Builders of small production machines need a ready-made axis that moves a tool, a nest or a camera along one line. Today they assemble screws and rails themselves and lose days to alignment. They want a covered ball screw slide module, delivered without a motor, that bolts to a flat machine bed with M4 screws from above or from below. A unit that has been taken off must return to its place without being set again. Tools are fixed with M3 screws and 3 mm dowels.

The slide works level, in dry indoor machines where dust and chips fall from above. It must be greased without being taken apart.

The customer fits a 100 W servo: 0.32 N m continuous, 0.95 N m peak, 3,000 rpm, 30 mm pilot, four M4 on a 46 mm circle, shaft 8 mm by 25 mm. His plugs fit the common L-shaped slotted optical sensor: 5 mm slot, two M3 screws 19 mm apart. He needs two limits and a home signal, which he can shift along the stroke himself.

The maker is a machining shop that assembles linear axes. It has no casting or moulding tools, and one fitter aligns each unit by hand at a bench.

| Target | Value |
|---|---|
| Yearly volume | 600 |
| Working stroke | 100 mm |
| Payload, level | 30 kg |
| Continuous thrust at the tool face | 250 N |
| Speed | 250 mm/s |
| Guide life with payload and thrust always acting | at least 1,000 km |
| Repeatability | ±0.03 mm |
| Length without motor | at most 240 mm |
| Width over everything | at most 110 mm |
| Height to the tool face | at most 70 mm |
| Mass | at most 1.6 kg |
| Runaway at full speed and payload, against continuous torque | no metal contact |

---

**1. Lead: speed and thrust leave one choice**

At 3,000 rpm a 5 mm lead gives 50 × 5 = 250 mm/s. With 90 per cent efficiency, 0.32 N m gives 2π × 0.9 × 0.32 / 0.005 = 360 N, so 110 N is left for friction. A 4 mm lead reaches only 200 mm/s, and a 10 mm lead gives only 180 N. I take a bought 12 × 5 rolled screw with a preloaded nut, driven directly.

Peak torque of 0.95 N m gives about 1,070 N. This is the load case for blocks, bearings and guides.

**2. Guides: the tool face stands above the screw**

The tool face ends up 27 mm above the screw axis. Peak thrust there tips the carriage with 1,070 × 0.027 = 29 N m. Two size 9 miniature rails with one long runner block each bear 37 N m and 8 kN at rest. A single such rail would offer 18.5 N m and fail.

With payload and rated thrust together, each block sees 150 N of weight plus 4,000 × 6.75 / 37 = 730 N from tipping, so 880 N. Life is 50 × (2,550 / 880)³ = 1,200 km, without preload or shocks; 7 per cent more load brings it down to 1,000 km.

Ordinary profile rails of size 15, with blocks 24 mm high instead of 10, would lift the tool face from 60 to 74 mm, above the limit.

**3. Screw over the rails, not between them**

A nut between the rails would make the slide lower. But 26 mm across the flange's flats plus two 20 mm blocks needs a channel 66 mm wide inside, against 48 mm now. The width over everything would grow from 99.5 to 117.5 mm. So the rails lie 23 mm apart on the floor, with the screw above them at 33 mm.

**4. A fixed cover with the carriage reaching round it**

Bellows that fold to only 15 mm at each end would add 30 mm and bring the length to 246 mm. A fixed arched cover adds none. The saddle has wings 8 mm thick that pass out between base and cover, and a bridge plate joins them above.

The cover overhangs the channel by 3.5 mm on each side. Its turned-down edges dip 0.5 mm into grooves in the saddle, with 0.9 mm left below them. The bridge clears the cover by 0.7 mm and is 3.8 mm thick over the crown. With 300 N in the middle of its 59 mm span it sees 300 × 59 / 4 / (35 × 3.8² / 6) = 53 MPa, which 6061-T6, yielding at about 240 MPa, bears easily.

**5. A frame that sets its own alignment**

The base is a 6063-T6 channel, 143 × 62 × 39 mm. It weighs about 0.3 kg; in steel it would weigh 0.9 kg and take the slide to 2.0 kg. A milled rib locates one rail and leaves 0.3 mm beside the other, which the fitter aligns to the first. A keel under the saddle does the same for the runner blocks.

The motor end block sits on two dowels, one in a round hole and one in a slot. The far block has none: it centres on the screw before it is tightened. Both blocks stay 0.5 mm above the bed, so only the base bears on it.

At peak thrust the motor end block tries to tip outward about its lower edge. The upper two M3 screws then take about 670 N each, or 670 / 5.03 = 133 MPa.

**6. One end of the screw holds, the other floats**

Two sealed 8 × 19 × 6 angular contact bearings, back to back in the motor end block, take thrust both ways without play. Their outer rings stand 0.4 mm proud, so the retainer clamps the rings and not the block. Four M3 screws at 0.3 N m give about 2 kN, above the 1,070 N peak. The bearings' own static rating against that peak is still to be confirmed. A spacer and an M8 × 1 locknut clamp the inner rings.

At the far end a 6 × 15 × 5 bearing slides in its bore. Warmed by 20 K, 150 mm of aluminium outgrows the steel screw by about 0.03 mm, which would otherwise load the bearings.

**7. Motor bracket and coupling**

One 30 mm bore runs through the 45 mm bracket and centres both the motor and the bearing retainer. An Oldham coupling rated at 1 N m has 5 per cent in hand over the 0.95 N m peak; its maker must still confirm the grip of the M2 clamp on the 6 mm stub. A window on top reaches its two clamp screws, the second after a quarter turn. Left open, it would let chips and fingers in to a coupling that turns at 3,000 rpm, so a 2 mm sheet guard is screwed down over it. Its screw heads stay 2 mm below the tool face. Three screws free the guard when the customer clamps his motor's shaft. The disc's hole leaves 0.25 mm round a 25 mm long motor shaft, so the bore's alignment matters.

**8. Stops that work before metal does**

Two polyurethane bumpers at each end stand level with the screw, 2.5 mm beyond the stroke. The payload brings ½ × 30 × 0.25² = 0.94 J, and the motor still pushes with 360 N. I allow a third more energy for the screw and the motor's rotor, so 1.25 J. At about 30 MPa stiffness, the motor-end pair, 10 mm free, gives about 3.2 of 7 mm; the far pair, 7 mm free, gives about 2.5 of 4 mm.

**9. Limits the customer can shift**

Sensors in fixed holes would not suit every machine. A ledge with a hanging rim runs along one side, and each sensor's clamp slides on it and locks with one set screw from the open side. The 2 mm flag has 1.5 mm on either side in the 5 mm slot.

The sensors stand still, so no cable moves. Their pins face the motor end. At 5 to 24 V the three draw 105 mA.

Against chips the guard of the coupling runs on over the sensors and the flag's arm, 2.3 mm above the arm and 1.5 mm beside the bridge. One end lies on the motor bracket; at the other a leg, bent down, shares a screw with the end plate. The side stays open for the set screws. A push of 10 N in the middle of the 170 mm span bends the sheet by 10 × 170³ / (48 × 69,000 × 25.5 × 2³ / 12) = 0.9 mm, so it stays off the arm.

**Making, at 600 a year**

- Base, cover, side strip and sensor rail: 6063 extrusions, cut to length and milled. A base milled from solid would turn two thirds of the block into chips. The underside is faced first, and the rail seats are cut from it.
- End blocks, bracket, saddle, bridge and clamps: 6061, milled. The bearing seat, pilot recess and round dowel holes of the motor end block are cut in one set-up.
- End plate and guard (5052) and flag (304): laser-cut; guard and flag are bent once each.
- Retainer, spacer, locknut: C45, turned and blackened; the spacer's faces are ground parallel.
- Bumpers: cut from polyurethane cord.
- Bought: screw and nut, rails and runner blocks, bearings, circlip, coupling, sensors, grease nipple, O-ring, dowels, screws.

**Assembly**

1. Dowels, rails and runner blocks onto the base; then the saddle, screwed down through its access holes while the nut is still out.
2. Bridge dowels, grease plug, nipple and O-ring into the saddle. Screw and nut go in from the motor end, with the nut's screws loose.
3. Motor end block, its bumpers, the bracket's dowel and the bearing pair. With the carriage at this end, tighten the nut through four key holes. Then fit retainer, spacer and locknut.
4. Far block with its bumpers, left loose; far bearing and circlip. Tighten with the carriage at that end, then fit the end plate.
5. Bracket, coupling, side strips, cover, then bridge with flag.
6. Sensors on their clamps, slid on from the motor end. Then the guard, from above; the screw in its leg is the end plate's fourth.

**Service**

A nipple in the saddle's wing greases the nut. With the carriage at the far end, a needle through two holes in the end plate oils the runner blocks. With the cover slid out, six M4 screws are reached from above; eight M4 threads serve from below. Two 4 mm dowel holes restore the position.

**Check against the brief**

| Target | Verdict |
|---|---|
| Stroke 100 mm | met; 105 mm between bumpers |
| Payload 30 kg | met at rated thrust with the payload centred, 880 N on blocks that bear 4,000 N each; open at peak torque, see below |
| Thrust 250 N | not fully shown; 360 N before friction, and the drag of nut, bearings and guides, still to be worked out, must stay under 110 N |
| Speed 250 mm/s | met, with no reserve |
| Life 1,000 km | not yet shown; 1,200 km, payload centred, before preload and load factor; if these add over 7 per cent, the guides must grow |
| Repeatability ±0.03 mm | to be tested |
| Length 240 mm | met; 215.7 mm with screw heads |
| Width 110 mm | met; 99.5 mm, guard to nipple |
| Height 70 mm | met; 60 mm |
| Mass 1.6 kg | met; about 1.4 kg, to be weighed |
| Runaway | to be tested; calculated to stop clear of metal |
| Adjustable limits | met; they can trip 101 mm apart |
| Chips from above | met; the cover shields screw and rails, the guard the coupling and the sensors' slots |
| Greasing without dismantling | met |
| Fit of the 100 W servo | met; 30 mm pilot, M4 on 46 mm, room for the 25 mm shaft |
| Return to its place | to be tested; two 4 mm dowel holes locate it |
| Tool fixing | met; four M3 threads on 28 × 46 mm and two 3 mm dowel holes |
| 600 a year | not shown; the fitter's time for each unit must be measured |

Weak spots:

- At peak torque the centre of a 30 kg payload may stand only about 15 mm above the tool face, or 35 mm with the drive limited to twice rated torque. Both count on the screw and the motor's rotor taking up part of the torque, and are estimates to be tested. The buyer hasn't yet said how high his payload's centre stands; if higher, the torque limit must come down or the guides must grow.
- A crash can overload the runner blocks if the payload's centre stands above the tool face, so the guides need checking after one. This is unsolved: the bumpers must become longer and softer until the tipping stays under 37 N m.
- As delivered, the limits trip 95 mm apart; the customer slides them out for the full stroke.
- The side slots are open to dust. The buyer must be asked how fine his is; brush strips, not in the model yet, may have to close them.
- The screw runs back under load, so upright use needs a motor with a brake.

design.py (build123d, millimetres) builds the pieces and their assembly, and ends with product, the parts list, where each made piece names the folder of its shop programs. Its other words: bodies: what moves as one, the first standing still; joins: how the copies of a body hold; joints: a tree, each at 0 in the pose drawn; stops: copies that meet at the end of a range; couples: gears, screws, belts and cables; cables: drawn only; order: each copy with the way it comes from, and how far; show: about six seconds of the product at work; stands: false if it is held, hung or bolted down; mounted: what a wall, door or bench holds; part_of: the larger machine; carries: the load of its use; yearly: how many are made in a year; spec: the ratings, loads, sizes and flows of such a product; drives: what moves each axis; tools: tool points with their payload; unit: two parts of one bought reducer or screw. Part 1 of 2:

FILE: design.py
"""Covered ball screw slide, size 60, 100 mm stroke, sold without a motor.

x runs from the motor end of the cover to the far end, z up from the underside of the base; the sensors are at -y.
"""
import math

from build123d import *


# ---- Axis
AXIS_Z = 33  # ball screw above the underside
STROKE = 100  # working stroke
OVERTRAVEL = 2.5  # free run from each end of the stroke to the bumpers
GIVE = 4  # the far bumpers can be squeezed so far before metal meets metal
CARRIAGE_X = 93
LEAD = 5  # right hand

# ---- Holes. Metric size: pitch, tap drill, clearance drill, counterbore
THREADS = {2.5: (0.45, 2.05, 2.9, 5), 3: (0.5, 2.5, 3.4, 6), 4: (0.7, 3.3, 4.5, 7.5)}
RUN_OUT = 3  # pitches drilled beyond a blind thread
DRILL_POINT = 140
MOUTH = 0.3  # lead-in of holes
LEAD_IN = 0.5  # lead-in of bearing seats, pilots and shaft ends
EDGE = 0.3  # broken edges
DOWEL_D, DOWEL_L = 3, 10  # ISO 8734 m6; the loose part is reamed H7
DOWEL_DEEP, DOWEL_PRESS = 6, 0.02  # pressed to the end of a hole that is reamed undersize
SLOT_FLOAT, SLOT_PLAY, SLOT_DEEP = 0.2, 0.02, 5  # the second dowel of a pair enters a slot: room either way along it, play across it
REAM_STOCK, REAM_RUN_OUT = 0.1, 0.8  # the drill before a reamer is so much smaller, and goes so much deeper
SINK_D = {2.5: 5.8, 3: 6.8}  # countersinks for ISO 10642

# ---- Base
BASE_L, BASE_W, BASE_H = 143, 62, 39
BASE_WALL, BASE_FLOOR, BASE_FILLET, BASE_CORNER = 7, 4.5, 1.5, 0.5
BASE_STOCK, BASE_HEEL = 0.5, 1  # milled off the underside and the rail seats; lower corners as extruded
SEAT_Z, SEAT_OUT = 5.5, 18.5  # rail seats: height, outer edge
RIB_Z = 6.7  # datum rib between the rails
FLOAT = 0.3  # room beside the second rail and its block, for aligning
FOOT_PITCH, FOOT_ROWS, FOOT_COUNT, FOOT_DEEP = 35, 55, 4, 8  # M4, for screws from below
BOLT_PITCH, BOLT_ROWS, BOLT_COUNT, BOLT_GRIP = 50, 40, 3, 3  # counterbores for ISO 4762 M4 from above, with the cover slid out
LOCATE_D, LOCATE_PITCH = 4, 100  # two holes H7 for the machine's dowels, in line with the rails' datum
END_SCREW_Y, END_SCREW_ZS, END_SCREW_DEEP, END_SCREW_SINK = 27, (5.5, 25.5), 10.5, 3.3
END_DOWEL_Y, END_DOWEL_Z = 27.5, 15.5  # motor end only: the far block centres itself on the screw

# ---- Guide: two miniature rails size 9, a long runner block on each, right under the tool face
# Together the blocks bear 8 kN and 37 N m of pitch at rest; the rated thrust at the tool face asks 6.8 N m.
RAIL_GAUGE = 23
RAIL_W, RAIL_H, RAIL_WAIST = 9, 6.5, 7.4
RAIL_PITCH, RAIL_HOLES, RAIL_HOLE, RAIL_HEAD, RAIL_SINK = 20, 7, 3.5, 6, 3.5
RUNNER_H, RUNNER_GAP, RUNNER_W, RUNNER_L, RUNNER_STEEL = 10, 2, 20, 39.9, 29.9
RUNNER_HOLES_X, RUNNER_HOLES_Y, RUNNER_DEEP, RUNNER_PLAY = 16, 15, 3, 0.15
RUNNER_OIL_D, RUNNER_OIL_Z = 1.2, 8  # oil hole in each end seal
RAIL_L, RAIL_FROM = 157, 6  # the blocks stay whole on the rails until metal meets metal

# ---- Cover
END_T = 12  # each end support
COVER_L = BASE_L + 2 * END_T
COVER_W, COVER_Z = 55, 51  # COVER_Z: top of its flanges
COVER_T, FLANGE_T = 1.5, 2  # arch and flanges
ARCH_W, ARCH_RISE = 38, 4.5
LIP_T, LIP_H, BEAD_W, BEAD_STEP = 1.2, 3.5, 0.9, 0.5  # turned-down edge, and the step along it
COVER_SCREWS_X, COVER_SCREWS_Y, COVER_SCREW_DEEP = 155, 47, 5
ARCH_R = (ARCH_W**2 / 4 + ARCH_RISE**2) / (2 * ARCH_RISE)
ARCH_Z = COVER_Z + ARCH_RISE - ARCH_R  # centre of the arch

# ---- End blocks and end plate
HEAD_W, HEAD_GAP, HEAD_BLEND = 52, 0.5, 8  # the part under the cover; gap to the arch
HEAD_Z = COVER_Z - FLANGE_T
END_LIFT = 0.5  # the end supports stay clear of the machine, so that the base alone bears on it
END_PLATE_T, END_PLATE_CORNER = 2, 0.5
FAR_BLOCK_T = END_T - END_PLATE_T
END_PLATE_SCREWS_AT = (27, 15.5), (13, 45)  # y, z of the lower and the upper pair
NEEDLE_D = 2.5  # holes in the end plate, through which a needle oils the runner blocks
BOSS_D, BOSS_H, BOSS_HOLE = 23, 3, 16  # bottom of the fixed bearing's seat
TUNNEL_W, TUNNEL_H, TUNNEL_Z, TUNNEL_R, TUNNEL_DEEP = 47, 12, 10.5, 3.5, 6.5  # the rails and the blocks' end caps run into both end blocks
KEY_HOLE = 4  # a straight key reaches the nut's screws through the motor end block
BUMPER_D, BUMPER_HOLE, BUMPER_DEEP, BUMPER_Y = 10, 9.4, 5, 17.5  # polyurethane, 90 Shore A, pressed in, level with the screw
NOSE_ROOM, BULGE_ROOM, FAR_RECESS = 25.5, 13, BOSS_H  # recess in the far block for the nut's nose and round the bumpers

# ---- Bearings: bore, outside, width, inner ring's outside, outer ring's inside
FIXED_BEARING = (8, 19, 6, 11.5, 15.5)  # 719/8-2RZ, angular contact, sealed, a pair back to back
FAR_BEARING = (6, 15, 5, 8.9, 12.6)  # 696-2Z
FIXED_X = 1.5  # outer face of the pair
FIXED_END = FIXED_X + 2 * FIXED_BEARING[2]
FAR_X = END_T + BASE_L + FAR_RECESS
RETAINER_T, RETAINER_HOLE, RETAINER_PCD, RETAINER_DEEP = 4, 16, 24, 7
RETAINER_GAP = 0.4  # the outer rings stand so far out of their seat, and the retainer bears on them alone
RETAINER_LIP, RETAINER_INSIDE, RETAINER_OUTSIDE = 11.4, 0.5, 1  # gap seal round the spacer, set back from the inner ring and from the locknut
RECESS_DEEP = FIXED_X + RETAINER_GAP
PILOT_D, PILOT_PLAY = 30, 0.03  # pilot of a 40 mm servo flange, H7; the retainer is turned under it
SPACER_D, SPACER_L, SPACER_BORE = 11, 3.5, 8.1
LOCKNUT_FLATS, LOCKNUT_L, LOCKNUT_FACE, LOCKNUT_BEVEL = 13, 5, 12.6, 30
LOCK_SCREW_D, LOCK_SCREW_L = 2.5, 3  # the locknut's set screw
LOCKNUT_X = FIXED_X - SPACER_L  # its clamping face

# ---- Ball screw 12 x 5 and its compact nut
SCREW_D, BALL_D, GROOVE_DEEP = 12, 2.5, 0.9
STUB_D, STUB_END = 6, -17.5
LOCK_D, LOCK_PITCH, LOCK_FROM, LOCK_TO, RELIEF_W = 8, 1, -8, -0.5, 1.5  # M8 x 1
COLLAR_L, COLLAR_D, FAR_COLLAR_D, FAR_TIP = 1, 10.5, 8.5, 1.5
CLIP_T, CLIP_GROOVE, CLIP_SLOT, CLIP_LUG, CLIP_BACK, CLIP_GAP, CLIP_EYE = 0.7, 5.7, 0.8, 2.7, 1.3, 1.5, 1.2  # DIN 471 6 x 0.7
NUT_D, NUT_L = 24, 25
NUT_FLANGE_D, NUT_FLANGE_T, NUT_FLATS, NUT_PCD, NUT_HOLE_ANGLE, NUT_SINK = 40, 8, 26, 32, 30, 3.3
WIPER_D, WIPER_T = 18, 2
OIL_HOLE, OIL_Y = 1.5, 17.25  # in the face on which the flange seats

# ---- Motor bracket and coupling
BRACKET_L, BRACKET_W, BRACKET_H, BRACKET_R = 45, 52.5, 42, 2.5
WINDOW_L, WINDOW_W = 34.5, 18.5
MOTOR_PCD, MOTOR_DEEP = 46, 10  # M4, for a 40 mm servo flange
BRACKET_SCREWS_Y, BRACKET_SCREWS_Z, BRACKET_GRIP = 41, 14, 12
BRACKET_DOWEL_Z = 19.5
COUPLING_D, HUB_L, DISC_L, COUPLING_X = 16, 7.5, 8, -10.5  # COUPLING_X: the end toward the screw
TENON_W, TENON_H, DISC_HOLE = 5.4, 3, 8.5
SLIT_W, SLIT_AT = 0.5, 5.25
CLAMP_OFFSET, CLAMP_AT, CLAMP_SEAT = 5.8, 2.5, 2.5  # the M2 clamp screw of a hub
MOTOR_SHAFT_D = 8

# ---- Saddle
SADDLE_L, SADDLE_W, SADDLE_TOP = 24, 46.6, 48
SADDLE_Z = SEAT_Z + RUNNER_H
WING_Z = BASE_H + 1
WING_L, WING_FLARE, WING_BLEND = 30, 28.5, 8.5  # the wings widen where they pass the heads of the end blocks
WING_ROOT = 1.5  # fillet under each wing
KEEL_H = 1  # datum rib between the runner blocks
LIP_GROOVE_IN, LIP_GROOVE_W, LIP_GROOVE_DEEP = 25, 4, 1.4
NUT_BORE = 24.5  # leaves the nut room to centre itself on the screw
STEP_W, STEP_Z, STEP_R, NUT_SCREW_DEEP = 41, 19.5, 5.5, 6.5  # room for the nut's flange on the motor's side, between two cheeks that carry the wings
RUNNER_GRIP = 2.5  # metal under the heads of the runner screws
GREASE_X, GREASE_Z, GREASE_D = 1, 43, THREADS[2.5][1]  # way from the nipple in the +y wing, down to the nut's oil hole
NIPPLE_D, NIPPLE_L, NIPPLE_FLATS, NIPPLE_H, NIPPLE_DEEP = 3, 4, 5, 2.5, 5
PLUG_D, PLUG_L, PLUG_DEEP = 2.5, 3, 3.8  # closes the top of the upright drilling
O_RING_BORE, O_RING_CORD, O_RING_SEAT, O_RING_DEEP = 2, 1, 4.2, 0.8

# ---- Bridge plate and flag
BRIDGE_L, BRIDGE_W, BRIDGE_TOP, LEG_W = 35, 70, 60, 5.5
BRIDGE_GAP = 0.7  # over the cover
RELIEF_Z = COVER_Z + BRIDGE_GAP
BRIDGE_SCREWS_X, BRIDGE_SCREWS_Y, BRIDGE_SINK = 22.5, 64, 2.7
BRIDGE_DOWEL_D, BRIDGE_DOWEL_X = 2.5, 6.4
BRIDGE_DOWEL_DEEP = 5.5  # in the saddle
TOOL_HOLES_X, TOOL_HOLES_Y, TOOL_MOUTH, TOOL_DOWEL_D = 28, 46, 0.5, 3  # tool face: four M3, which screws may enter by 8, and two dowel holes H7
TOOL_DOWEL_DEEP = 6  # blind, so that no pin drops onto the cover
FLAG_T, FLAG_W, FLAG_BEND, FLAG_PLAY, FLAG_CORNER = 2, 7.5, 2, 0.3, 0.5
FLAG_BLADE_Z = 39.5
FLAG_ROOT = 28.5  # inner end of the arm, which one screw holds from below

# ---- Side strips and sensors
STRIP_T, STRIP_Z, STRIP_ROUND, STRIP_CORNER = 3, 23, 1.5, 0.4
STRIP_FROM, STRIP_TO = 1, COVER_L - END_PLATE_T
STRIP_L = STRIP_TO - STRIP_FROM
STRIP_SCREW_PITCH, STRIP_SCREW_Z, STRIP_SCREW_DEEP = 77, 31.5, 6
LEDGE_W, LEDGE_T = 7.5, 4
RIM_T, RIM_H = 2.5, 3  # hangs from the ledge's edge; the sensor clamps grip it
# The user slides the sensors to suit his machine. As they stand, the limits trip 95 apart;
# at x = 32.25 and 140.75 they trip 101 apart, clear of the whole stroke and 2 before either bumper.
SENSOR_XS, SENSOR_Y = (35.5, 82, 138), -46.8  # limit, home, limit
SENSOR_W, SENSOR_SCREWS, SENSOR_TAB_L, SENSOR_TAB_T = 25.4, 19, 6.4, 2
SENSOR_BODY_W, SENSOR_BODY_L, SENSOR_BODY_H, SENSOR_RIB_T = 13, 10.5, 6, 1.1
SENSOR_RIB_H, SENSOR_HOLE, SENSOR_SPARE_Z = 7, 3.2, 4.2  # the rib has a second pair of fixing holes
TONGUE_W, TONGUE_T = 11.4, 1.2  # under the pins
FORK_L, FORK_H, FORK_SLOT, BEAM_Z = 4.2, 13.5, 5, 11.5
PIN_PITCH, PIN_W, PIN_T, PIN_OUT, PIN_IN, PIN_Z = 2.54, 1.8, 0.5, 4.5, 2, 2.5
PIN_ROOT_L, PIN_ROOT_T = 1, 1.5  # the root that anchors a pin in its housing
CLAMP_BACK, CLAMP_FRONT, CLAMP_W, CLAMP_H = 4.3, 3, 25, 18
JAW_T, CLAMP_THREAD = 3.5, 4.5  # upper jaw of a sensor clamp
HOOK_PLAY, THROAT_W, THROAT_R = 0.5, 4.2, 1.8  # its hook stays so far under the ledge; the throat takes the rim
GRUB_L, GRUB_SINK = 8, 9  # its set screw, reached from the open side
SENSOR_Z = STRIP_Z + LEDGE_T + JAW_T
LEDGE_EDGE = -BASE_W / 2 - STRIP_T - LEDGE_W - SENSOR_Y  # from the sensor's slot
GRUB_Z = -JAW_T - LEDGE_T - RIM_H / 2

# ---- Guard: one sheet over the coupling's window and the sensors, below the tool face
BRACKET_TOP = AXIS_Z + BRACKET_H / 2
GUARD_T, GUARD_BEND, GUARD_CORNER = 2, 2, 3
GUARD_FROM, GUARD_TO, GUARD_LID_Y = -43, -2, 18  # the lid over the window: its ends, and its edge at +y
GUARD_OUT, GUARD_IN = 62, 36.5  # edges of the roof at -y; the bridge runs past the inner one
GUARD_FOOT_IN, GUARD_FOOT_LOW, GUARD_FOOT_TOP = 22.5, 10, 21  # the leg's foot, on the end plate
GUARD_SCREWS_Y, GUARD_SCREW_DEEP = 28, 7

# ---- Places worked out from the sizes
MIDDLE_X = COVER_L / 2
FAR_BLOCK_X = END_T + BASE_L
FAR_STOP = FAR_BLOCK_X - GIVE - SADDLE_L / 2  # the carriage's middle where it meets the bumpers
NEAR_STOP = FAR_STOP - STROKE - 2 * OVERTRAVEL
RAIL_X = RAIL_FROM + RAIL_L / 2
TRAVEL = [NEAR_STOP - CARRIAGE_X, FAR_STOP - CARRIAGE_X]
NUT_X = NUT_FLANGE_T - SADDLE_L / 2  # seat of the nut's flange, from the carriage's middle: the flange lies flush with the cheeks
BUMPER_L = BUMPER_DEEP + FAR_RECESS + GIVE
LONG_BUMPER_L = BUMPER_DEEP + NEAR_STOP - SADDLE_L / 2 - END_T  # motor end: the carriage stops with the flag still in the limit sensor
SIDES = (-1, 1)


def row(count, pitch, middle=0):
    return [middle + (i - (count - 1) / 2) * pitch for i in range(count)]


def grid(first, second, middle=(0, 0)):
    return [(middle[0] + a * first / 2, middle[1] + b * second / 2) for a, b in ((-1, -1), (1, -1), (1, 1), (-1, 1))]


def bolt_circle(diameter, middle=(0, 0), angle=45):
    """Four holes, at that angle to either side of the first axis."""
    return grid(diameter * math.cos(math.radians(angle)), diameter * math.sin(math.radians(angle)), middle)


RAIL_YS = row(2, RAIL_GAUGE)
RAIL_SCREWS = [(x, y) for y in RAIL_YS for x in row(RAIL_HOLES, RAIL_PITCH, RAIL_X - MIDDLE_X)]  # x, y
FOOT_HOLES = [(x, y) for y in row(2, FOOT_ROWS) for x in row(FOOT_COUNT, FOOT_PITCH)]
BOLT_HOLES = [(x, y) for y in row(2, BOLT_ROWS) for x in row(BOLT_COUNT, BOLT_PITCH)]
LOCATE_HOLES = [(x, 0) for x in row(2, LOCATE_PITCH)]
COVER_SCREWS = grid(COVER_SCREWS_X, COVER_SCREWS_Y)
RUNNER_SCREWS = [p for y in RAIL_YS for p in grid(RUNNER_HOLES_X, RUNNER_HOLES_Y, (0, y))]
BRIDGE_SCREWS = grid(BRIDGE_SCREWS_X, BRIDGE_SCREWS_Y)
BRIDGE_DOWELS = [(s * BRIDGE_DOWEL_X, s * BRIDGE_SCREWS_Y / 2) for s in SIDES]
FLAG_HOLES = [(0, y) for y in row(2, BRIDGE_SCREWS_Y)]
TOOL_HOLES = grid(TOOL_HOLES_X, TOOL_HOLES_Y)
TOOL_DOWELS = [(0, y) for y in row(2, TOOL_HOLES_Y)]
SENSOR_HOLES = [(0, y) for y in row(2, SENSOR_SCREWS)]
STRIP_SCREW_XS = row(3, STRIP_SCREW_PITCH, STRIP_FROM + STRIP_L / 2)
END_SCREWS = [(s * END_SCREW_Y, z) for s in SIDES for z in END_SCREW_ZS]  # y, z
END_DOWELS = [(s * END_DOWEL_Y, END_DOWEL_Z) for s in SIDES]
END_PLATE_SCREWS = [(s * y, z) for s in SIDES for y, z in END_PLATE_SCREWS_AT]
NEEDLE_HOLES = [(y, SEAT_Z + RUNNER_OIL_Z) for y in RAIL_YS]
BUMPERS = [(s * BUMPER_Y, AXIS_Z) for s in SIDES]
BRACKET_SCREWS = grid(BRACKET_SCREWS_Y, BRACKET_SCREWS_Z, (0, AXIS_Z))
BRACKET_DOWELS = [(BRACKET_SCREWS_Y / 2, BRACKET_DOWEL_Z)]
MOTOR_HOLES = bolt_circle(MOTOR_PCD, (0, AXIS_Z))
GUARD_SCREWS = [(-BRACKET_L / 2, y) for y in row(2, GUARD_SCREWS_Y)]  # x, y
RETAINER_SCREWS = bolt_circle(RETAINER_PCD, (0, AXIS_Z))
NUT_SCREWS = bolt_circle(NUT_PCD, (0, AXIS_Z), NUT_HOLE_ANGLE)
OIL_PORT = [(OIL_Y, AXIS_Z)]
ON_AXIS = [(0, AXIS_Z)]
GREASE_ACROSS = BRIDGE_W / 2 - OIL_Y + GREASE_D / 2  # depths of the three drillings of the grease way
GREASE_DOWN = SADDLE_TOP - AXIS_Z + GREASE_D / 2
GREASE_ALONG = GREASE_X - NUT_X

PX, NX, PY, NY, PZ, NZ = (1, 0, 0), (-1, 0, 0), (0, 1, 0), (0, -1, 0), (0, 0, 1), (0, 0, -1)
HANGING = (Align.CENTER, Align.CENTER, Align.MAX)
STANDING = (Align.CENTER, Align.CENTER, Align.MIN)


def on(normal, level, points):
    """Places on the face at that level, z pointing along its normal; points give the two other coordinates."""
    k = [abs(v) for v in normal].index(1)
    return [Plane((*p[:k], level, *p[k:]), x_dir=PY if k == 0 else PX, z_dir=normal).location for p in points]


def both_ends(length):
    return on(PZ, length, [(0, 0)]) + on(NZ, 0, [(0, 0)])


def hole(d, depth, mouth=MOUTH, point=False):
    """A hole at each current place, with its lead-in."""
    Cylinder(d / 2, depth, align=HANGING, mode=Mode.SUBTRACT)
    if mouth:
        Cone(d / 2, d / 2 + mouth, mouth, align=HANGING, mode=Mode.SUBTRACT)
    if point:
        with Locations((0, 0, -depth)):
            Cone(0, d / 2, d / 2 / math.tan(math.radians(DRILL_POINT / 2)), align=HANGING, mode=Mode.SUBTRACT)


def blind_thread(size, depth):
    pitch, core = THREADS[size][:2]
    hole(size, depth)
    hole(core, depth + RUN_OUT * pitch, 0, point=True)


def blind_reamed_hole(d, depth, mouth=MOUTH):
    hole(d, depth, mouth)
    hole(round(d - REAM_STOCK, 1), depth + REAM_RUN_OUT, 0, point=True)


def screw_hole(size, depth, sink=0):
    """A clearance hole, counterbored by sink."""
    clear, bore = THREADS[size][2:]
    hole(clear, depth, 0 if sink else MOUTH)
    if sink:
        hole(bore, sink, 0.2)


def countersunk_hole(size, depth):
    clear = THREADS[size][2]
    hole(clear, depth, (SINK_D[size] - clear) / 2)


def dowel_slot(d, pair):
    """The outline of the slot for the second dowel of a pair; it points at the first."""
    (u0, v0), (u1, v1) = pair
    with BuildSketch() as outline:
        with Locations((u1, v1)):
            SlotCenterToCenter(2 * SLOT_FLOAT, d + SLOT_PLAY, rotation=math.degrees(math.atan2(v1 - v0, u1 - u0)))
    return outline.sketch


def arch(offset, z):
    """Three points (y, z) of an arc that runs at an offset from the cover's arch, down to the height z."""
    half = math.sqrt((ARCH_R + offset) ** 2 - (z - ARCH_Z) ** 2)
    return (half, z), (0, ARCH_Z + ARCH_R + offset), (-half, z)


def turned(steps):
    """The half section of a round piece about z, from its (radius, z) corners."""
    with BuildSketch(Plane.XZ) as half:
        Polygon(*steps, align=None)
    return half.sketch


def corners(sketch, test):
    return [v for v in sketch.vertices() if test(v.X, v.Y)]


def near(a, b):
    return abs(a - b) < 1e-3


# ================================================================ Frame
def base_section(extruded=False):
    """The channel; as extruded it has stock on the underside, on the rail seats and beside the rib."""
    inside, datum, stock = BASE_W / 2 - BASE_WALL, (RAIL_GAUGE - RAIL_W) / 2, BASE_STOCK * extruded
    with BuildSketch() as section:
        with Locations((0, BASE_H)):
            Rectangle(BASE_W, BASE_H + BASE_STOCK, align=(Align.CENTER, Align.MAX))
        with Locations((0, BASE_FLOOR)):
            Rectangle(2 * inside, BASE_H, align=(Align.CENTER, Align.MIN), mode=Mode.SUBTRACT)
        Rectangle(2 * SEAT_OUT, SEAT_Z + stock, align=(Align.CENTER, Align.MIN))
        with Locations((-FLOAT / 2, 0)):
            Rectangle(2 * (datum + stock) - FLOAT, RIB_Z, align=(Align.CENTER, Align.MIN))
        fillet(corners(section, lambda y, z: near(abs(y), inside) and near(z, BASE_FLOOR)), BASE_FILLET)
        fillet(corners(section, lambda y, z: near(z, BASE_H)), BASE_CORNER)
        fillet(corners(section, lambda y, z: z < 0), BASE_HEEL)
        if not extruded:
            Rectangle(BASE_W, BASE_STOCK, align=(Align.CENTER, Align.MAX), mode=Mode.SUBTRACT)
    return section.sketch


def make_base():
    with BuildPart() as base:
        extrude(Plane.YZ * base_section(), amount=BASE_L / 2, both=True)
        with Locations(*on(PZ, SEAT_Z, RAIL_SCREWS)):
            hole(3, SEAT_Z)
        with Locations(*on(NZ, 0, FOOT_HOLES)):
            blind_thread(4, FOOT_DEEP)
        with Locations(*on(NZ, 0, BOLT_HOLES)):
            screw_hole(4, RIB_Z)
        with Locations(*on(PZ, RIB_Z, BOLT_HOLES)):
            hole(THREADS[4][3], RIB_Z - BOLT_GRIP, 0)
        with Locations(*on(NZ, 0, LOCATE_HOLES)):
            hole(LOCATE_D, RIB_Z)
        with Locations(*on(NX, -BASE_L / 2, END_DOWELS)):
            blind_reamed_hole(DOWEL_D - DOWEL_PRESS, DOWEL_DEEP)
        for s in SIDES:
            with Locations(*on((s, 0, 0), s * BASE_L / 2, END_SCREWS)):
                blind_thread(3, END_SCREW_DEEP)
            with Locations(*on((0, s, 0), s * BASE_W / 2, [(STRIP_SCREW_XS[1] - MIDDLE_X, STRIP_SCREW_Z)])):
                hole(3, BASE_WALL)
    return base.part


def end_section(width=BASE_W, head=HEAD_W):
    """An end support: shoulders level with the base, and a head that carries the cover."""
    crown = arch(-COVER_T - HEAD_GAP, HEAD_Z)
    with BuildSketch() as section:
        with BuildLine():
            ThreePointArc(*crown)
            Polyline(crown[2], (-head / 2, HEAD_Z), (-head / 2, END_LIFT), (head / 2, END_LIFT), (head / 2, HEAD_Z), crown[0])
        make_face()
        fillet(corners(section, lambda y, z: near(abs(y), crown[0][0])), HEAD_BLEND)
        with Locations((0, END_LIFT)):
            Rectangle(width, BASE_H - END_LIFT, align=(Align.CENTER, Align.MIN))
    return section.sketch


def tunnel_section():
    with BuildSketch() as section:
        with Locations((0, TUNNEL_Z)):
            RectangleRounded(TUNNEL_W, TUNNEL_H, TUNNEL_R)
    return section.sketch


def bulge_section():
    with BuildSketch() as section:
        with Locations(*ON_AXIS):
            SlotCenterToCenter(2 * BUMPER_Y, BULGE_ROOM)
    return section.sketch


def cover_and_strip_threads(cover_x, strip_x):
    with Locations(*on(PZ, HEAD_Z, [(cover_x, y) for y in row(2, COVER_SCREWS_Y)])):
        blind_thread(2.5, COVER_SCREW_DEEP)
    for s in SIDES:
        with Locations(*on((0, s, 0), s * BASE_W / 2, [(strip_x, STRIP_SCREW_Z)])):
            blind_thread(3, STRIP_SCREW_DEEP)


def make_motor_end_block():
    with BuildPart() as block:
        extrude(Plane.YZ * end_section(), amount=END_T)
        with Locations(*on(PX, END_T, ON_AXIS)):
            Cylinder(BOSS_D / 2, BOSS_H, align=STANDING)
        extrude(Plane.YZ.offset(END_T) * tunnel_section(), amount=-TUNNEL_DEEP, mode=Mode.SUBTRACT)
        with Locations(*on(NX, 0, ON_AXIS)):
            hole(PILOT_D, RECESS_DEEP, MOUTH)
            hole(BOSS_HOLE, END_T + BOSS_H, 0)
        with Locations(*on(NX, RECESS_DEEP, ON_AXIS)):
            hole(FIXED_BEARING[1], FIXED_END - RECESS_DEEP)  # H7
        with Locations(*on(NX, RECESS_DEEP, RETAINER_SCREWS)):
            blind_thread(3, RETAINER_DEEP)
        with Locations(*on(NX, 0, END_SCREWS)):
            screw_hole(3, END_T, END_SCREW_SINK)
        with Locations(*on(NX, 0, BRACKET_SCREWS)):
            hole(4, END_T)
        with Locations(*on(NX, 0, NUT_SCREWS)):
            hole(KEY_HOLE, END_T, 0)
        with Locations(*on(NX, 0, BRACKET_DOWELS)):
            blind_reamed_hole(DOWEL_D - DOWEL_PRESS, DOWEL_DEEP)
        with Locations(*on(PX, END_T, END_DOWELS[:1])):
            hole(DOWEL_D, END_T)
        extrude(Plane.YZ.offset(END_T) * dowel_slot(DOWEL_D, END_DOWELS), amount=-SLOT_DEEP, mode=Mode.SUBTRACT)
        chamfer(block.edges(Select.LAST).group_by(Axis.X)[-1], MOUTH)
        with Locations(*on(PX, END_T, BUMPERS)):
            hole(BUMPER_HOLE, BUMPER_DEEP)
        cover_and_strip_threads(MIDDLE_X - COVER_SCREWS_X / 2, STRIP_SCREW_XS[0])
    return block.part


def make_far_end_block():
    with BuildPart() as block:
        extrude(Plane.YZ * end_section(), amount=FAR_BLOCK_T)
        extrude(Plane.YZ * tunnel_section(), amount=FAR_BLOCK_T, mode=Mode.SUBTRACT)
        extrude(Plane.YZ * bulge_section(), amount=FAR_RECESS, mode=Mode.SUBTRACT)
        with Locations(*on(NX, 0, ON_AXIS)):
            hole(NOSE_ROOM, FAR_RECESS, 0)
        with Locations(*on(PX, FAR_BLOCK_T, ON_AXIS)):
            hole(FAR_BEARING[1], FAR_BLOCK_T, LEAD_IN)  # H7, the outer ring floats
        with Locations(*on(PX, FAR_BLOCK_T, END_SCREWS)):
            screw_hole(3, FAR_BLOCK_T, END_SCREW_SINK)
        with Locations(*on(PX, FAR_BLOCK_T, END_PLATE_SCREWS)):
            hole(3, FAR_BLOCK_T)
        with Locations(*on(NX, FAR_RECESS, BUMPERS)):
            hole(BUMPER_HOLE, BUMPER_DEEP)
        cover_and_strip_threads(MIDDLE_X + COVER_SCREWS_X / 2 - FAR_BLOCK_X, STRIP_SCREW_XS[2] - FAR_BLOCK_X)
    return block.part


def end_plate_outline():
    with BuildSketch() as outline:
        add(end_section(BASE_W + 2 * STRIP_T))
        fillet(corners(outline, lambda y, z: abs(y) > BASE_W / 2), END_PLATE_CORNER)
    return outline.sketch


def make_end_plate():
    with BuildPart() as plate:
        extrude(end_plate_outline(), amount=END_PLATE_T)
        with Locations(*on(PZ, END_PLATE_T, END_PLATE_SCREWS)):
            hole(THREADS[3][2], END_PLATE_T, 0)
        with Locations(*on(PZ, END_PLATE_T, NEEDLE_HOLES)):
            hole(NEEDLE_D, END_PLATE_T, 0)
    return plate.part


def bracket_section():
    with BuildSketch() as section:
        with Locations(*ON_AXIS):
            RectangleRounded(BRACKET_W, BRACKET_H, BRACKET_R)
    return section.sketch


def make_motor_bracket():
    with BuildPart() as bracket:
        extrude(Plane.YZ * bracket_section(), amount=-BRACKET_L)
        chamfer(bracket.faces().sort_by(Axis.X)[0].edges() + bracket.faces().sort_by(Axis.X)[-1].edges(), EDGE)
        with Locations(*on(NX, -BRACKET_L, ON_AXIS), *on(PX, 0, ON_AXIS)):
            hole(PILOT_D, BRACKET_L, LEAD_IN)  # one bore centres both the motor and the retainer
        with BuildSketch(Plane.XY.offset(AXIS_Z)):
            with Locations((-BRACKET_L / 2, 0)):
                SlotOverall(WINDOW_L, WINDOW_W)
        extrude(amount=BRACKET_H / 2, mode=Mode.SUBTRACT)
        chamfer(bracket.faces().sort_by(Axis.Z)[-1].inner_wires()[0].edges(), EDGE)
        with Locations(*on(NX, -BRACKET_L, MOTOR_HOLES)):
            blind_thread(4, MOTOR_DEEP)
        with Locations(*on(NX, -BRACKET_L, BRACKET_SCREWS)):
            screw_hole(4, BRACKET_L, BRACKET_L - BRACKET_GRIP)
        with Locations(*on(PZ, BRACKET_TOP, GUARD_SCREWS)):
            blind_thread(3, GUARD_SCREW_DEEP)
        with Locations(*on(PX, 0, BRACKET_DOWELS)):
            blind_reamed_hole(DOWEL_D, DOWEL_DEEP)
    return bracket.part


def make_guard():
    """A lid over the coupling's window, a roof over the sensors, and a leg whose foot lies on the end plate."""
    far, top = COVER_L + GUARD_T, BRACKET_TOP + GUARD_T
    with BuildPart() as guard:
        with BuildSketch(Plane.XZ.offset(-GUARD_LID_Y)) as section:
            Polygon((GUARD_FROM, BRACKET_TOP), (COVER_L, BRACKET_TOP), (COVER_L, GUARD_FOOT_LOW), (far, GUARD_FOOT_LOW), (far, top), (GUARD_FROM, top), align=None)
            fillet(corners(section, lambda x, z: near(x, far) and near(z, top)), GUARD_BEND + GUARD_T)
            fillet(corners(section, lambda x, z: near(x, COVER_L) and near(z, BRACKET_TOP)), GUARD_BEND)
        extrude(amount=GUARD_LID_Y + GUARD_OUT)
        with BuildSketch(Plane.XY.offset(GUARD_FOOT_TOP)):  # room for the cover and the bridge
            with Locations((GUARD_TO, -GUARD_IN)):
                RectangleRounded(COVER_L + 20, 2 * GUARD_IN, GUARD_CORNER, align=(Align.MIN, Align.MIN))
        extrude(amount=BRACKET_TOP, mode=Mode.SUBTRACT)
        with Locations((MIDDLE_X, -GUARD_FOOT_IN, 0)):
            Box(COVER_L, 2 * GUARD_OUT, AXIS_Z, align=(Align.MIN, Align.MIN, Align.MIN), mode=Mode.SUBTRACT)
        fillet(guard.edges().filter_by(Axis.Z).group_by(Axis.X)[0], GUARD_CORNER)
        fillet(guard.edges().filter_by(Axis.X).group_by(Axis.Z)[0], GUARD_CORNER)
        with Locations(*on(PZ, top, GUARD_SCREWS)):
            hole(THREADS[3][2], GUARD_T, 0)
        with Locations(*on(PX, far, END_PLATE_SCREWS[:1])):
            hole(THREADS[3][2], GUARD_T, 0)
    return guard.part


def cover_section():
    top, under = arch(0, COVER_Z), arch(-COVER_T, HEAD_Z)
    edge, low, step = COVER_W / 2, COVER_Z - LIP_H, COVER_Z - BEAD_STEP
    rim = [(edge - BEAD_W, COVER_Z), (edge - BEAD_W, step), (edge, step), (edge, low), (edge - LIP_T, low), (edge - LIP_T, HEAD_Z)]
    with BuildSketch() as section:
        with BuildLine():
            ThreePointArc(*top)
            ThreePointArc(*under)
            for s in SIDES:
                Polyline(*[(s * y, z) for y, z in (top[0], *rim, under[0])])
        make_face()
        fillet(corners(section, lambda y, z: near(abs(y), edge) or near(z, low)), STRIP_CORNER)
    return section.sketch


def make_cover():
    with BuildPart() as cover:
        extrude(Plane.YZ * cover_section(), amount=COVER_L / 2, both=True)
        with Locations(*on(PZ, COVER_Z, COVER_SCREWS)):
            countersunk_hole(2.5, FLANGE_T)
    return cover.part


def strip_section(ledge):
    """A side strip, its back at y = 0 and its face toward -y; the sensor rail has a ledge as well."""
    height, reach = BASE_H - STRIP_Z, STRIP_T + LEDGE_W * ledge
    with BuildSketch() as section:
        Rectangle(STRIP_T, height, align=(Align.MAX, Align.MIN))
        if ledge:
            Rectangle(reach, LEDGE_T, align=(Align.MAX, Align.MIN))
            with Locations((-reach, 0)):
                Rectangle(RIM_T, RIM_H, align=(Align.MIN, Align.MAX))
        fillet(corners(section, lambda y, z: near(y, -STRIP_T) and near(z, height)), STRIP_ROUND)
        fillet(corners(section, lambda y, z: near(y, 0) or near(y, -reach) and z < height / 2 or near(y, RIM_T - reach)), STRIP_CORNER)
    return section.sketch


STRIP_HOLES = [(x, STRIP_SCREW_Z - STRIP_Z) for x in row(3, STRIP_SCREW_PITCH)]  # x, z


def strip(ledge):
    with BuildPart() as piece:
        extrude(Plane.YZ * strip_section(ledge), amount=STRIP_L / 2, both=True)
        with Locations(*on(NY, -STRIP_T, STRIP_HOLES)):
            countersunk_hole(3, STRIP_T)
    return piece.part


def make_side_strip():
    return strip(ledge=False)


def make_sensor_rail():
    return strip(ledge=True)


def clamp_section():
    """The upper jaw lies on the ledge, and the hook stands behind its rim."""
    hook, under = LEDGE_EDGE + RIM_T, -JAW_T - LEDGE_T
    root, floor = hook - THROAT_W, under - RIM_H - THROAT_R
    with BuildSketch() as section:
        Rectangle(CLAMP_W, CLAMP_H, align=(Align.CENTER, Align.MAX))
        with Locations((root, -JAW_T)):
            Rectangle(CLAMP_W, LEDGE_T + HOOK_PLAY, align=(Align.MIN, Align.MAX), mode=Mode.SUBTRACT)
            Rectangle(THROAT_W, -JAW_T - floor, align=(Align.MIN, Align.MAX), mode=Mode.SUBTRACT)
        fillet(corners(section, lambda y, z: near(z, floor) or near(y, root) and near(z, -JAW_T)), THROAT_R)
    return section.sketch


GRUB_THREAD = CLAMP_W / 2 + LEDGE_EDGE + RIM_T - THROAT_W  # from the outer end to the throat


def make_sensor_clamp():
    """Slides along the ledge; a set screw from the open side squeezes the rim against the hook. The sensor sits on its top, at z = 0."""
    with BuildPart() as clamp:
        extrude(Plane.YZ.offset(-CLAMP_BACK) * clamp_section(), amount=CLAMP_BACK + CLAMP_FRONT)
        with Locations(*on(PZ, 0, SENSOR_HOLES[:1])):
            blind_thread(3, CLAMP_THREAD)
        with Locations(*on(PZ, 0, SENSOR_HOLES[1:])):
            hole(3, JAW_T)
        with Locations(*on(NY, -CLAMP_W / 2, [(0, GRUB_Z)])):
            hole(3, GRUB_THREAD + THROAT_W / 2, 0)
            hole(THREADS[3][2], GRUB_SINK, point=True)
    return clamp.part


def cord(length):
    with BuildPart() as piece:
        Cylinder(BUMPER_D / 2, length, align=STANDING)
    return piece.part


def make_bumper():
    return cord(BUMPER_L)


def make_long_bumper():
    return cord(LONG_BUMPER_L)


# ================================================================ Carriage
def saddle_outline():
    """Seen from above."""
    body, tip = SADDLE_L / 2, WING_L / 2
    quarter = [(body, WING_FLARE), (tip, WING_FLARE + tip - body), (tip, BRIDGE_W / 2)]
    half = [(x, -y) for x, y in reversed(quarter)] + quarter
    with BuildSketch() as outline:
        Polygon(*half, *[(-x, -y) for x, y in half], align=None)
        fillet(corners(outline, lambda x, y: near(abs(y), WING_FLARE)), WING_BLEND)
    return outline.sketch


def step_section():
    """The room for the nut's flange; it runs out at the top."""
    with BuildSketch() as section:
        with Locations((0, STEP_Z)):
            RectangleRounded(STEP_W, SADDLE_TOP - STEP_Z + 2 * STEP_R, STEP_R, align=(Align.CENTER, Align.MIN))
    return section.sketch


def make_saddle():
    keel = (RAIL_GAUGE - RUNNER_W) / 2
    with BuildPart() as saddle:
        with BuildSketch(Plane.YZ) as section:
            with Locations((0, SADDLE_TOP)):
                Rectangle(SADDLE_W, SADDLE_TOP - SADDLE_Z, align=(Align.CENTER, Align.MAX))
                Rectangle(BRIDGE_W, SADDLE_TOP - WING_Z, align=(Align.CENTER, Align.MAX))
            fillet(corners(section, lambda y, z: near(abs(y), SADDLE_W / 2) and near(z, WING_Z)), WING_ROOT)
            with Locations((-FLOAT / 2, SADDLE_Z)):
                Rectangle(2 * keel - FLOAT, KEEL_H, align=(Align.CENTER, Align.MAX))
            with Locations(*[(s * (LIP_GROOVE_IN + LIP_GROOVE_W / 2), SADDLE_TOP) for s in SIDES]):
                Rectangle(LIP_GROOVE_W, 2 * LIP_GROOVE_DEEP, mode=Mode.SUBTRACT)
        extrude(amount=WING_L / 2, both=True)
        extrude(saddle_outline(), amount=SADDLE_TOP, mode=Mode.INTERSECT)
        extrude(Plane.YZ.offset(NUT_X) * step_section(), amount=-NUT_FLANGE_T, mode=Mode.SUBTRACT)
        with Locations(*on(NX, NUT_X, ON_AXIS)):
            hole(NUT_BORE, SADDLE_L, LEAD_IN)
        with Locations(*on(NX, NUT_X, NUT_SCREWS)):
            blind_thread(3, NUT_SCREW_DEEP)
        with Locations(*on(PY, BRIDGE_W / 2, [(GREASE_X, GREASE_Z)])):
            blind_thread(NIPPLE_D, NIPPLE_DEEP)
            hole(GREASE_D, GREASE_ACROSS, 0, point=True)
        with Locations(*on(PZ, SADDLE_TOP, [(GREASE_X, OIL_Y)])):
            hole(PLUG_D, PLUG_DEEP)
            hole(GREASE_D, GREASE_DOWN, 0, point=True)
        with Locations(*on(NX, NUT_X, OIL_PORT)):
            hole(O_RING_SEAT, O_RING_DEEP, 0)
            hole(GREASE_D, GREASE_ALONG, 0, point=True)
        with Locations(*on(PZ, SADDLE_TOP, RUNNER_SCREWS)):
            screw_hole(3, SADDLE_TOP - SADDLE_Z, SADDLE_TOP - SADDLE_Z - RUNNER_GRIP)
        with Locations(*on(PZ, SADDLE_TOP, BRIDGE_SCREWS)):
            hole(2.5, SADDLE_TOP - WING_Z)
        with Locations(*on(PZ, SADDLE_TOP, BRIDGE_DOWELS)):
            blind_reamed_hole(BRIDGE_DOWEL_D - DOWEL_PRESS, BRIDGE_DOWEL_DEEP)
    return saddle.part


def make_bridge_plate():
    height, crown = BRIDGE_TOP - SADDLE_TOP, arch(BRIDGE_GAP, RELIEF_Z)
    with BuildPart() as bridge:
        with Locations((0, 0, SADDLE_TOP)):
            Box(BRIDGE_L, BRIDGE_W, height, align=STANDING)
        chamfer(bridge.edges().group_by(Axis.Z)[-1], EDGE)
        with Locations((0, 0, RELIEF_Z)):
            Box(BRIDGE_L, BRIDGE_W - 2 * LEG_W, height, align=HANGING, mode=Mode.SUBTRACT)
            Box(FLAG_W + FLAG_PLAY, BRIDGE_W, height, align=HANGING, mode=Mode.SUBTRACT)  # takes the flag on either side
        with BuildSketch(Plane.YZ):
            with BuildLine():
                ThreePointArc(*crown)
                Line(crown[0], crown[2])
            make_face()
        extrude(amount=BRIDGE_L / 2, both=True, mode=Mode.SUBTRACT)
        with Locations(*on(PZ, BRIDGE_TOP, BRIDGE_SCREWS)):
            screw_hole(2.5, height, BRIDGE_SINK)
        with Locations(*on(PZ, BRIDGE_TOP, TOOL_HOLES)):
            hole(3, height, TOOL_MOUTH)
        with Locations(*on(PZ, BRIDGE_TOP, FLAG_HOLES)):
            hole(2.5, height, TOOL_MOUTH)
        with Locations(*on(PZ, BRIDGE_TOP, TOOL_DOWELS)):
            blind_reamed_hole(TOOL_DOWEL_D, TOOL_DOWEL_DEEP, 0.1)
        with Locations(*on(PZ, BRIDGE_TOP, BRIDGE_DOWELS)):
            hole(BRIDGE_DOWEL_D, height, 0.1)
        with Locations(*on(NZ, SADDLE_TOP, BRIDGE_DOWELS[:1])):
            hole(BRIDGE_DOWEL_D, height)
        extrude(Plane.XY.offset(SADDLE_TOP) * dowel_slot(BRIDGE_DOWEL_D, BRIDGE_DOWELS), amount=SLOT_DEEP, mode=Mode.SUBTRACT)
        chamfer(bridge.edges(Select.LAST).group_by(Axis.Z)[0], MOUTH)
    return bridge.part


def make_flag():
    face, under = SENSOR_Y - FLAG_T / 2, RELIEF_Z - FLAG_T
    with BuildPart() as flag:
        with BuildSketch(Plane.YZ.offset(-FLAG_W / 2)) as section:
            Polygon((-FLAG_ROOT, RELIEF_Z), (face, RELIEF_Z), (face, FLAG_BLADE_Z), (face + FLAG_T, FLAG_BLADE_Z), (face + FLAG_T, under), (-FLAG_ROOT, under), align=None)
            fillet(corners(section, lambda y, z: near(y, face) and near(z, RELIEF_Z)), FLAG_BEND + FLAG_T)
            fillet(corners(section, lambda y, z: near(y, face + FLAG_T) and near(z, under)), FLAG_BEND)
        extrude(amount=FLAG_W)
        fillet(flag.edges().filter_by(Axis.Y).group_by(Axis.Z)[0], FLAG_CORNER)
        with Locations(*on(PZ, RELIEF_Z, FLAG_HOLES[:1])):
            hole(THREADS[2.5][2], FLAG_T, 0)
    return flag.part


# ================================================================ Fixed bearing
def make_bearing_retainer():
    """Clamps the outer rings with its face at z = 0, and is the pilot of the motor bracket."""
    with BuildPart() as retainer:
        Cylinder((PILOT_D - PILOT_PLAY) / 2, RETAINER_T, align=STANDING)
        chamfer(retainer.edges().filter_by(GeomType.CIRCLE), MOUTH)
        with Locations(*on(NZ, 0, [(0, 0)])):
            hole(RETAINER_HOLE, RETAINER_INSIDE, 0)
        with Locations((0, 0, RETAINER_T)):
            hole(RETAINER_LIP, RETAINER_T, 0)
            hole(RETAINER_HOLE, RETAINER_OUTSIDE)
            with Locations(*bolt_circle(RETAINER_PCD)):
                hole(THREADS[3][2], RETAINER_T, 0)
    return retainer.part


def make_spacer():
    with BuildPart() as spacer:
        Cylinder(SPACER_D / 2, SPACER_L, align=STANDING)
        with Locations((0, 0, SPACER_L)):
            hole(SPACER_BORE, SPACER_L)
    return spacer.part


def make_locknut():
    """Clamping face at z = 0; the set screw goes through the flat at +y."""
    face, reach = LOCKNUT_FACE / 2, LOCKNUT_FLATS * 0.6
    bevel = (reach - face) * math.tan(math.radians(LOCKNUT_BEVEL))
    with BuildPart() as nut:
        with BuildSketch():
            RegularPolygon(LOCKNUT_FLATS / 2, 6, major_radius=False)
        extrude(amount=LOCKNUT_L)
        revolve(turned([(0, 0), (face, 0), (reach, bevel), (reach, LOCKNUT_L - bevel), (face, LOCKNUT_L), (0, LOCKNUT_L)]), Axis.Z, mode=Mode.INTERSECT)
        with Locations(*both_ends(LOCKNUT_L)):
            hole(LOCK_D, LOCKNUT_L, 0.2)
        with Locations(*on(PY, LOCKNUT_FLATS / 2, [(0, LOCKNUT_L / 2)])):
            hole(LOCK_SCREW_D, LOCKNUT_FLATS / 2, 0.1)
    return nut.part


# ================================================================ Bought units
THREAD_FROM, THREAD_TO = FIXED_END + COLLAR_L, FAR_X - COLLAR_L


def make_ball_screw():
    """Along z, which lies as x does in the product."""
    r, stub, lock, far = SCREW_D / 2, STUB_D / 2, LOCK_D / 2, FAR_BEARING[0] / 2
    relief, clip = lock - 0.7 * LOCK_PITCH, FAR_X + FAR_BEARING[2]
    with BuildPart() as groove:
        path = Edge.make_helix(LEAD, LEAD, r + BALL_D / 2 - GROOVE_DEEP)
        with BuildSketch(Plane.XZ):
            with Locations((r + BALL_D / 2 - GROOVE_DEEP, 0)):
                Circle(BALL_D / 2)
        sweep(path=path, is_frenet=True)
    with BuildPart() as screw:
        with Locations((0, 0, THREAD_FROM)):
            Cylinder(r, THREAD_TO - THREAD_FROM, rotation=(0, 0, 90), align=STANDING)
        for turn in range(-1, math.ceil((THREAD_TO - THREAD_FROM) / LEAD) + 1):
            with Locations((0, 0, THREAD_FROM + turn * LEAD)):
                add(groove.part, mode=Mode.SUBTRACT)
        revolve(turned([
            (0, STUB_END), (stub - LEAD_IN, STUB_END), (stub, STUB_END + LEAD_IN), (stub, LOCK_FROM),
            (lock - LEAD_IN, LOCK_FROM), (lock, LOCK_FROM + LEAD_IN), (lock, LOCK_TO), (relief, LOCK_TO),
            (relief, LOCK_TO + RELIEF_W), (lock - MOUTH, LOCK_TO + RELIEF_W), (lock, LOCK_TO + RELIEF_W + MOUTH), (lock, FIXED_END),
            (COLLAR_D / 2, FIXED_END), (COLLAR_D / 2, THREAD_FROM), (0, THREAD_FROM)]), Axis.Z)
        revolve(turned([
            (0, THREAD_TO), (FAR_COLLAR_D / 2, THREAD_TO), (FAR_COLLAR_D / 2, FAR_X), (far, FAR_X), (far, clip),
            (CLIP_GROOVE / 2, clip), (CLIP_GROOVE / 2, clip + CLIP_SLOT), (far, clip + CLIP_SLOT),
            (far, clip + FAR_TIP - MOUTH), (far - MOUTH, clip + FAR_TIP), (0, clip + FAR_TIP)]), Axis.Z)
    return screw.part


def make_ball_nut():
    """The flange seats on z = 0 and stands above it; its flats face along y."""
    body = NUT_L - NUT_FLANGE_T
    with BuildPart() as nut:
        Cylinder(NUT_FLANGE_D / 2, NUT_FLANGE_T, align=STANDING)
        chamfer(nut.edges().group_by(Axis.Z)[-1], EDGE)
        Box(NUT_FLANGE_D + 1, NUT_FLATS, NUT_FLANGE_T, align=STANDING, mode=Mode.INTERSECT)
        Cylinder(NUT_D / 2, body, align=HANGING)
        chamfer(nut.edges().filter_by(GeomType.CIRCLE).sort_by(Axis.Z)[0], 0.8)
        with Locations(*on(PZ, NUT_FLANGE_T, bolt_circle(NUT_PCD, angle=NUT_HOLE_ANGLE))):
            screw_hole(3, NUT_FLANGE_T, NUT_SINK)
        with Locations(*on(PZ, NUT_FLANGE_T, [(0, 0)]), *on(NZ, -body, [(0, 0)])):
            hole(SCREW_D, NUT_L, 0)
            hole(WIPER_D, WIPER_T, 0)
        with Locations(*on(NZ, 0, [(OIL_Y, 0)])):
            hole(OIL_HOLE, NUT_FLANGE_T / 2 + OIL_HOLE, 0)
        with Locations(*on(PX, OIL_Y + OIL_HOLE, [(0, NUT_FLANGE_T / 2)])):
            hole(OIL_HOLE, OIL_Y, 0)
    return nut.part


def make_wiper():
    with BuildPart() as wiper:
        Cylinder(WIPER_D / 2, WIPER_T, align=HANGING)
        hole(SCREW_D + 0.1, WIPER_T)
    return wiper.part


def make_grease_nipple():
    """Funnel type; the hexagon seats on z = 0."""
    with BuildPart() as nipple:
        with BuildSketch():
            RegularPolygon(NIPPLE_FLATS / 2, 6, major_radius=False)
        extrude(amount=NIPPLE_H)
        revolve(turned([*shank(NIPPLE_D, NIPPLE_L), (NIPPLE_D / 2, 0), (0, 0)]), Axis.Z)
        with Locations((0, 0, NIPPLE_H)):
            Cone(0.6, 0.4 * NIPPLE_FLATS, 1, align=HANGING, mode=Mode.SUBTRACT)
        with Locations(*on(NZ, -NIPPLE_L, [(0, 0)])):
            hole(OIL_HOLE, NIPPLE_L, 0)
    return nipple.part


def make_o_ring():
    with BuildPart() as ring:
        Torus((O_RING_BORE + O_RING_CORD) / 2, O_RING_CORD / 2)
    return ring.part


def rail_section(play):
    w, n, h = RAIL_W / 2 + play, RAIL_WAIST / 2 + play, RAIL_H
    half = [(w, -play), (w, h * 0.45), (n, h * 0.58), (n, h * 0.68), (w, h * 0.8), (w, h * 0.95 + play), (w - h * 0.05, h + play)]
    with BuildSketch(Plane.YZ) as section:
        Polygon(*half, *[(-y, z) for y, z in reversed(half)], align=None)
    return section.sketch


def make_guide_rail():
    with BuildPart() as rail:
        extrude(rail_section(0), amount=RAIL_L / 2, both=True)
        with Locations(*on(PZ, RAIL_H, [(x, 0) for x in row(RAIL_HOLES, RAIL_PITCH)])):
            CounterBoreHole(RAIL_HOLE / 2, RAIL_HEAD / 2, RAIL_SINK)
    return rail.part


def make_runner_block():
    height = RUNNER_H - RUNNER_GAP
    with BuildPart() as block:
        with Locations((0, 0, RUNNER_GAP)):
            Box(RUNNER_STEEL, RUNNER_W, height, align=STANDING)
            chamfer(block.edges().filter_by(Axis.X).group_by(Axis.Z)[-1], 0.2)
            Box(RUNNER_L - 2, RUNNER_W - 0.6, height - 0.4, align=STANDING)  # end caps
            Box(RUNNER_L, RUNNER_W - 1.2, height - 0.7, align=STANDING)  # end seals
        extrude(rail_section(RUNNER_PLAY), amount=RUNNER_L / 2, both=True, mode=Mode.SUBTRACT)
        with Locations(*on(PZ, RUNNER_H, grid(RUNNER_HOLES_X, RUNNER_HOLES_Y))):
            hole(3, RUNNER_DEEP, 0)
        for s in SIDES:
            with Locations(*on((s, 0, 0), s * RUNNER_L / 2, [(0, RUNNER_OIL_Z)])):
                hole(RUNNER_OIL_D, 3, 0)
    return block.part


def make_inner_ring(bearing):
    bore, _, width, outside, _ = bearing
    with BuildPart() as ring:
        Cylinder(outside / 2, width, align=STANDING)
        with Locations(*both_ends(width)):
            hole(bore, width)
    return ring.part

def make_outer_ring(bearing):
    _, outside, width, inner, inside = bearing
    with BuildPart() as ring:
        Cylinder(outside / 2, width, align=STANDING)
        chamfer(ring.edges().filter_by(GeomType.CIRCLE), MOUTH)
        with Locations(*both_ends(width)):
            hole(inner + 0.1, width, 0)
            hole(inside, 0.3, 0)
    return ring.part


def make_circlip():
    inner, lug = CLIP_GROOVE / 2, 2 * CLIP_EYE
    across = (CLIP_GAP + lug) / 2
    with BuildPart() as clip:
        with BuildSketch():
            with Locations((0, 0.2 * CLIP_BACK)):
                Circle(inner + 0.8 * CLIP_BACK)
            with Locations(*[(s * across, -0.6 * inner) for s in SIDES]):
                Rectangle(lug, inner + CLIP_LUG, align=(Align.CENTER, Align.MAX))
            Circle(inner + CLIP_LUG, mode=Mode.INTERSECT)
            Circle(inner, mode=Mode.SUBTRACT)
            Rectangle(CLIP_GAP, inner + 2 * CLIP_LUG, align=(Align.CENTER, Align.MAX), mode=Mode.SUBTRACT)
            with Locations(*[(s * across, -math.sqrt((inner + CLIP_LUG - CLIP_EYE) ** 2 - across**2)) for s in SIDES]):
                Circle(CLIP_EYE / 2, mode=Mode.SUBTRACT)
        extrude(amount=CLIP_T)
    return clip.part


def make_coupling_hub(bore):
    """Outer end at z = 0, the tenon along y on top; the clamp screw's head faces +y."""
    with BuildPart() as hub:
        Cylinder(COUPLING_D / 2, HUB_L + TENON_H, align=STANDING)
        chamfer(hub.edges().filter_by(GeomType.CIRCLE), EDGE)
        with Locations(*[(s * (TENON_W + COUPLING_D) / 2, 0, HUB_L) for s in SIDES]):
            Box(COUPLING_D, COUPLING_D + 1, TENON_H, align=STANDING, mode=Mode.SUBTRACT)
        with Locations(*on(NZ, 0, [(0, 0)])):
            hole(bore, HUB_L)
        with Locations((0, 0, HUB_L + TENON_H)):
            hole(DISC_HOLE, TENON_H, 0)
        with Locations((0, -SLIT_W / 2, SLIT_AT)):
            Box(COUPLING_D + 1, COUPLING_D, SLIT_W, align=(Align.CENTER, Align.MIN, Align.CENTER), mode=Mode.SUBTRACT)
        Box(COUPLING_D, SLIT_W, SLIT_AT, align=(Align.MAX, Align.CENTER, Align.MIN), mode=Mode.SUBTRACT)
        with Locations(*on(PY, COUPLING_D / 2, [(-CLAMP_OFFSET, CLAMP_AT)])):
            hole(4, COUPLING_D / 2 - CLAMP_SEAT, 0)
            hole(2.2, COUPLING_D / 2, 0)
            hole(2, COUPLING_D, 0)
    return hub.part


def make_coupling_disc():
    with BuildPart() as disc:
        Cylinder(COUPLING_D / 2, DISC_L, align=STANDING)
        Box(TENON_W, COUPLING_D + 1, TENON_H, align=STANDING, mode=Mode.SUBTRACT)
        with Locations((0, 0, DISC_L)):
            Box(COUPLING_D + 1, TENON_W, TENON_H, align=HANGING, mode=Mode.SUBTRACT)
            hole(DISC_HOLE, DISC_L, 0)
    return disc.part


def make_slot_sensor():
    """Stands on z = 0 between its screws; the flag passes along x."""
    pin = make_sensor_pin()
    with BuildPart() as sensor:
        with BuildSketch() as tabs:
            Rectangle(SENSOR_TAB_L, SENSOR_W)
            fillet(corners(tabs, lambda x, y: x > 0), 1.2)
        extrude(amount=SENSOR_TAB_T)
        with Locations((-SENSOR_TAB_L / 2, 0, 0)):
            Box(SENSOR_RIB_T, SENSOR_W, SENSOR_RIB_H, align=(Align.MAX, Align.CENTER, Align.MIN))
        with Locations(*on(PX, -SENSOR_TAB_L / 2, [(y, SENSOR_SPARE_Z) for y in row(2, SENSOR_SCREWS)])):
            hole(SENSOR_HOLE, SENSOR_RIB_T, 0)
        with Locations((-SENSOR_BODY_L, 0, PIN_Z - PIN_T / 2)):
            Box(PIN_OUT, TONGUE_W, TONGUE_T, align=(Align.MAX, Align.CENTER, Align.MAX))
        with BuildSketch(Plane.XZ) as side:  # body and fork
            Polygon((-SENSOR_BODY_L, 0), (FORK_L / 2, 0), (FORK_L / 2, FORK_H), (-FORK_L / 2, FORK_H), (-FORK_L / 2, SENSOR_BODY_H + 2),
                    (-SENSOR_TAB_L / 2, SENSOR_BODY_H), (-SENSOR_BODY_L, SENSOR_BODY_H), align=None)
            chamfer(corners(side, lambda x, z: near(z, FORK_H) or near(x, -SENSOR_BODY_L) and z > 0), 0.4)
        extrude(amount=SENSOR_BODY_W / 2, both=True)
        with Locations((0, 0, SENSOR_BODY_H)):
            Box(SENSOR_TAB_L, FORK_SLOT, FORK_H, align=STANDING, mode=Mode.SUBTRACT)
        with Locations((0, 0, BEAM_Z)):
            Box(0.8, FORK_SLOT + 0.6, 2, mode=Mode.SUBTRACT)  # windows of the beam
        with Locations(*[(0, s * (SENSOR_BODY_W + FORK_SLOT) / 4, FORK_H) for s in SIDES]):
            hole(1.6, 0.2, 0)  # marks over the beam
        with Locations((-SENSOR_BODY_L / 2 - 0.5, 1.2, SENSOR_BODY_H)):
            Box(2, 3, 0.8)  # indicator lamp
        with Locations((1.8 - SENSOR_BODY_L, 0, SENSOR_BODY_H)):
            Box(1.6, SENSOR_BODY_W - 3, 0.6, mode=Mode.SUBTRACT)  # grip of the plug
        with Locations(*[(-SENSOR_BODY_L, y, PIN_Z) for y in row(4, PIN_PITCH)]):
            add(pin, mode=Mode.SUBTRACT)
        with Locations(*on(PZ, SENSOR_TAB_T, SENSOR_HOLES)):
            hole(SENSOR_HOLE, SENSOR_TAB_T, 0)
    return sensor.part


def make_sensor_pin():
    with BuildPart() as pin:
        with Locations((PIN_IN, 0, 0)):
            Box(PIN_IN + PIN_OUT, PIN_W, PIN_T, align=(Align.MAX, Align.CENTER, Align.CENTER))
            Box(PIN_ROOT_L, PIN_W, PIN_ROOT_T, align=(Align.MAX, Align.CENTER, Align.CENTER))
        chamfer(pin.edges().filter_by(Axis.Z).group_by(Axis.X)[0], 0.3)
    return pin.part
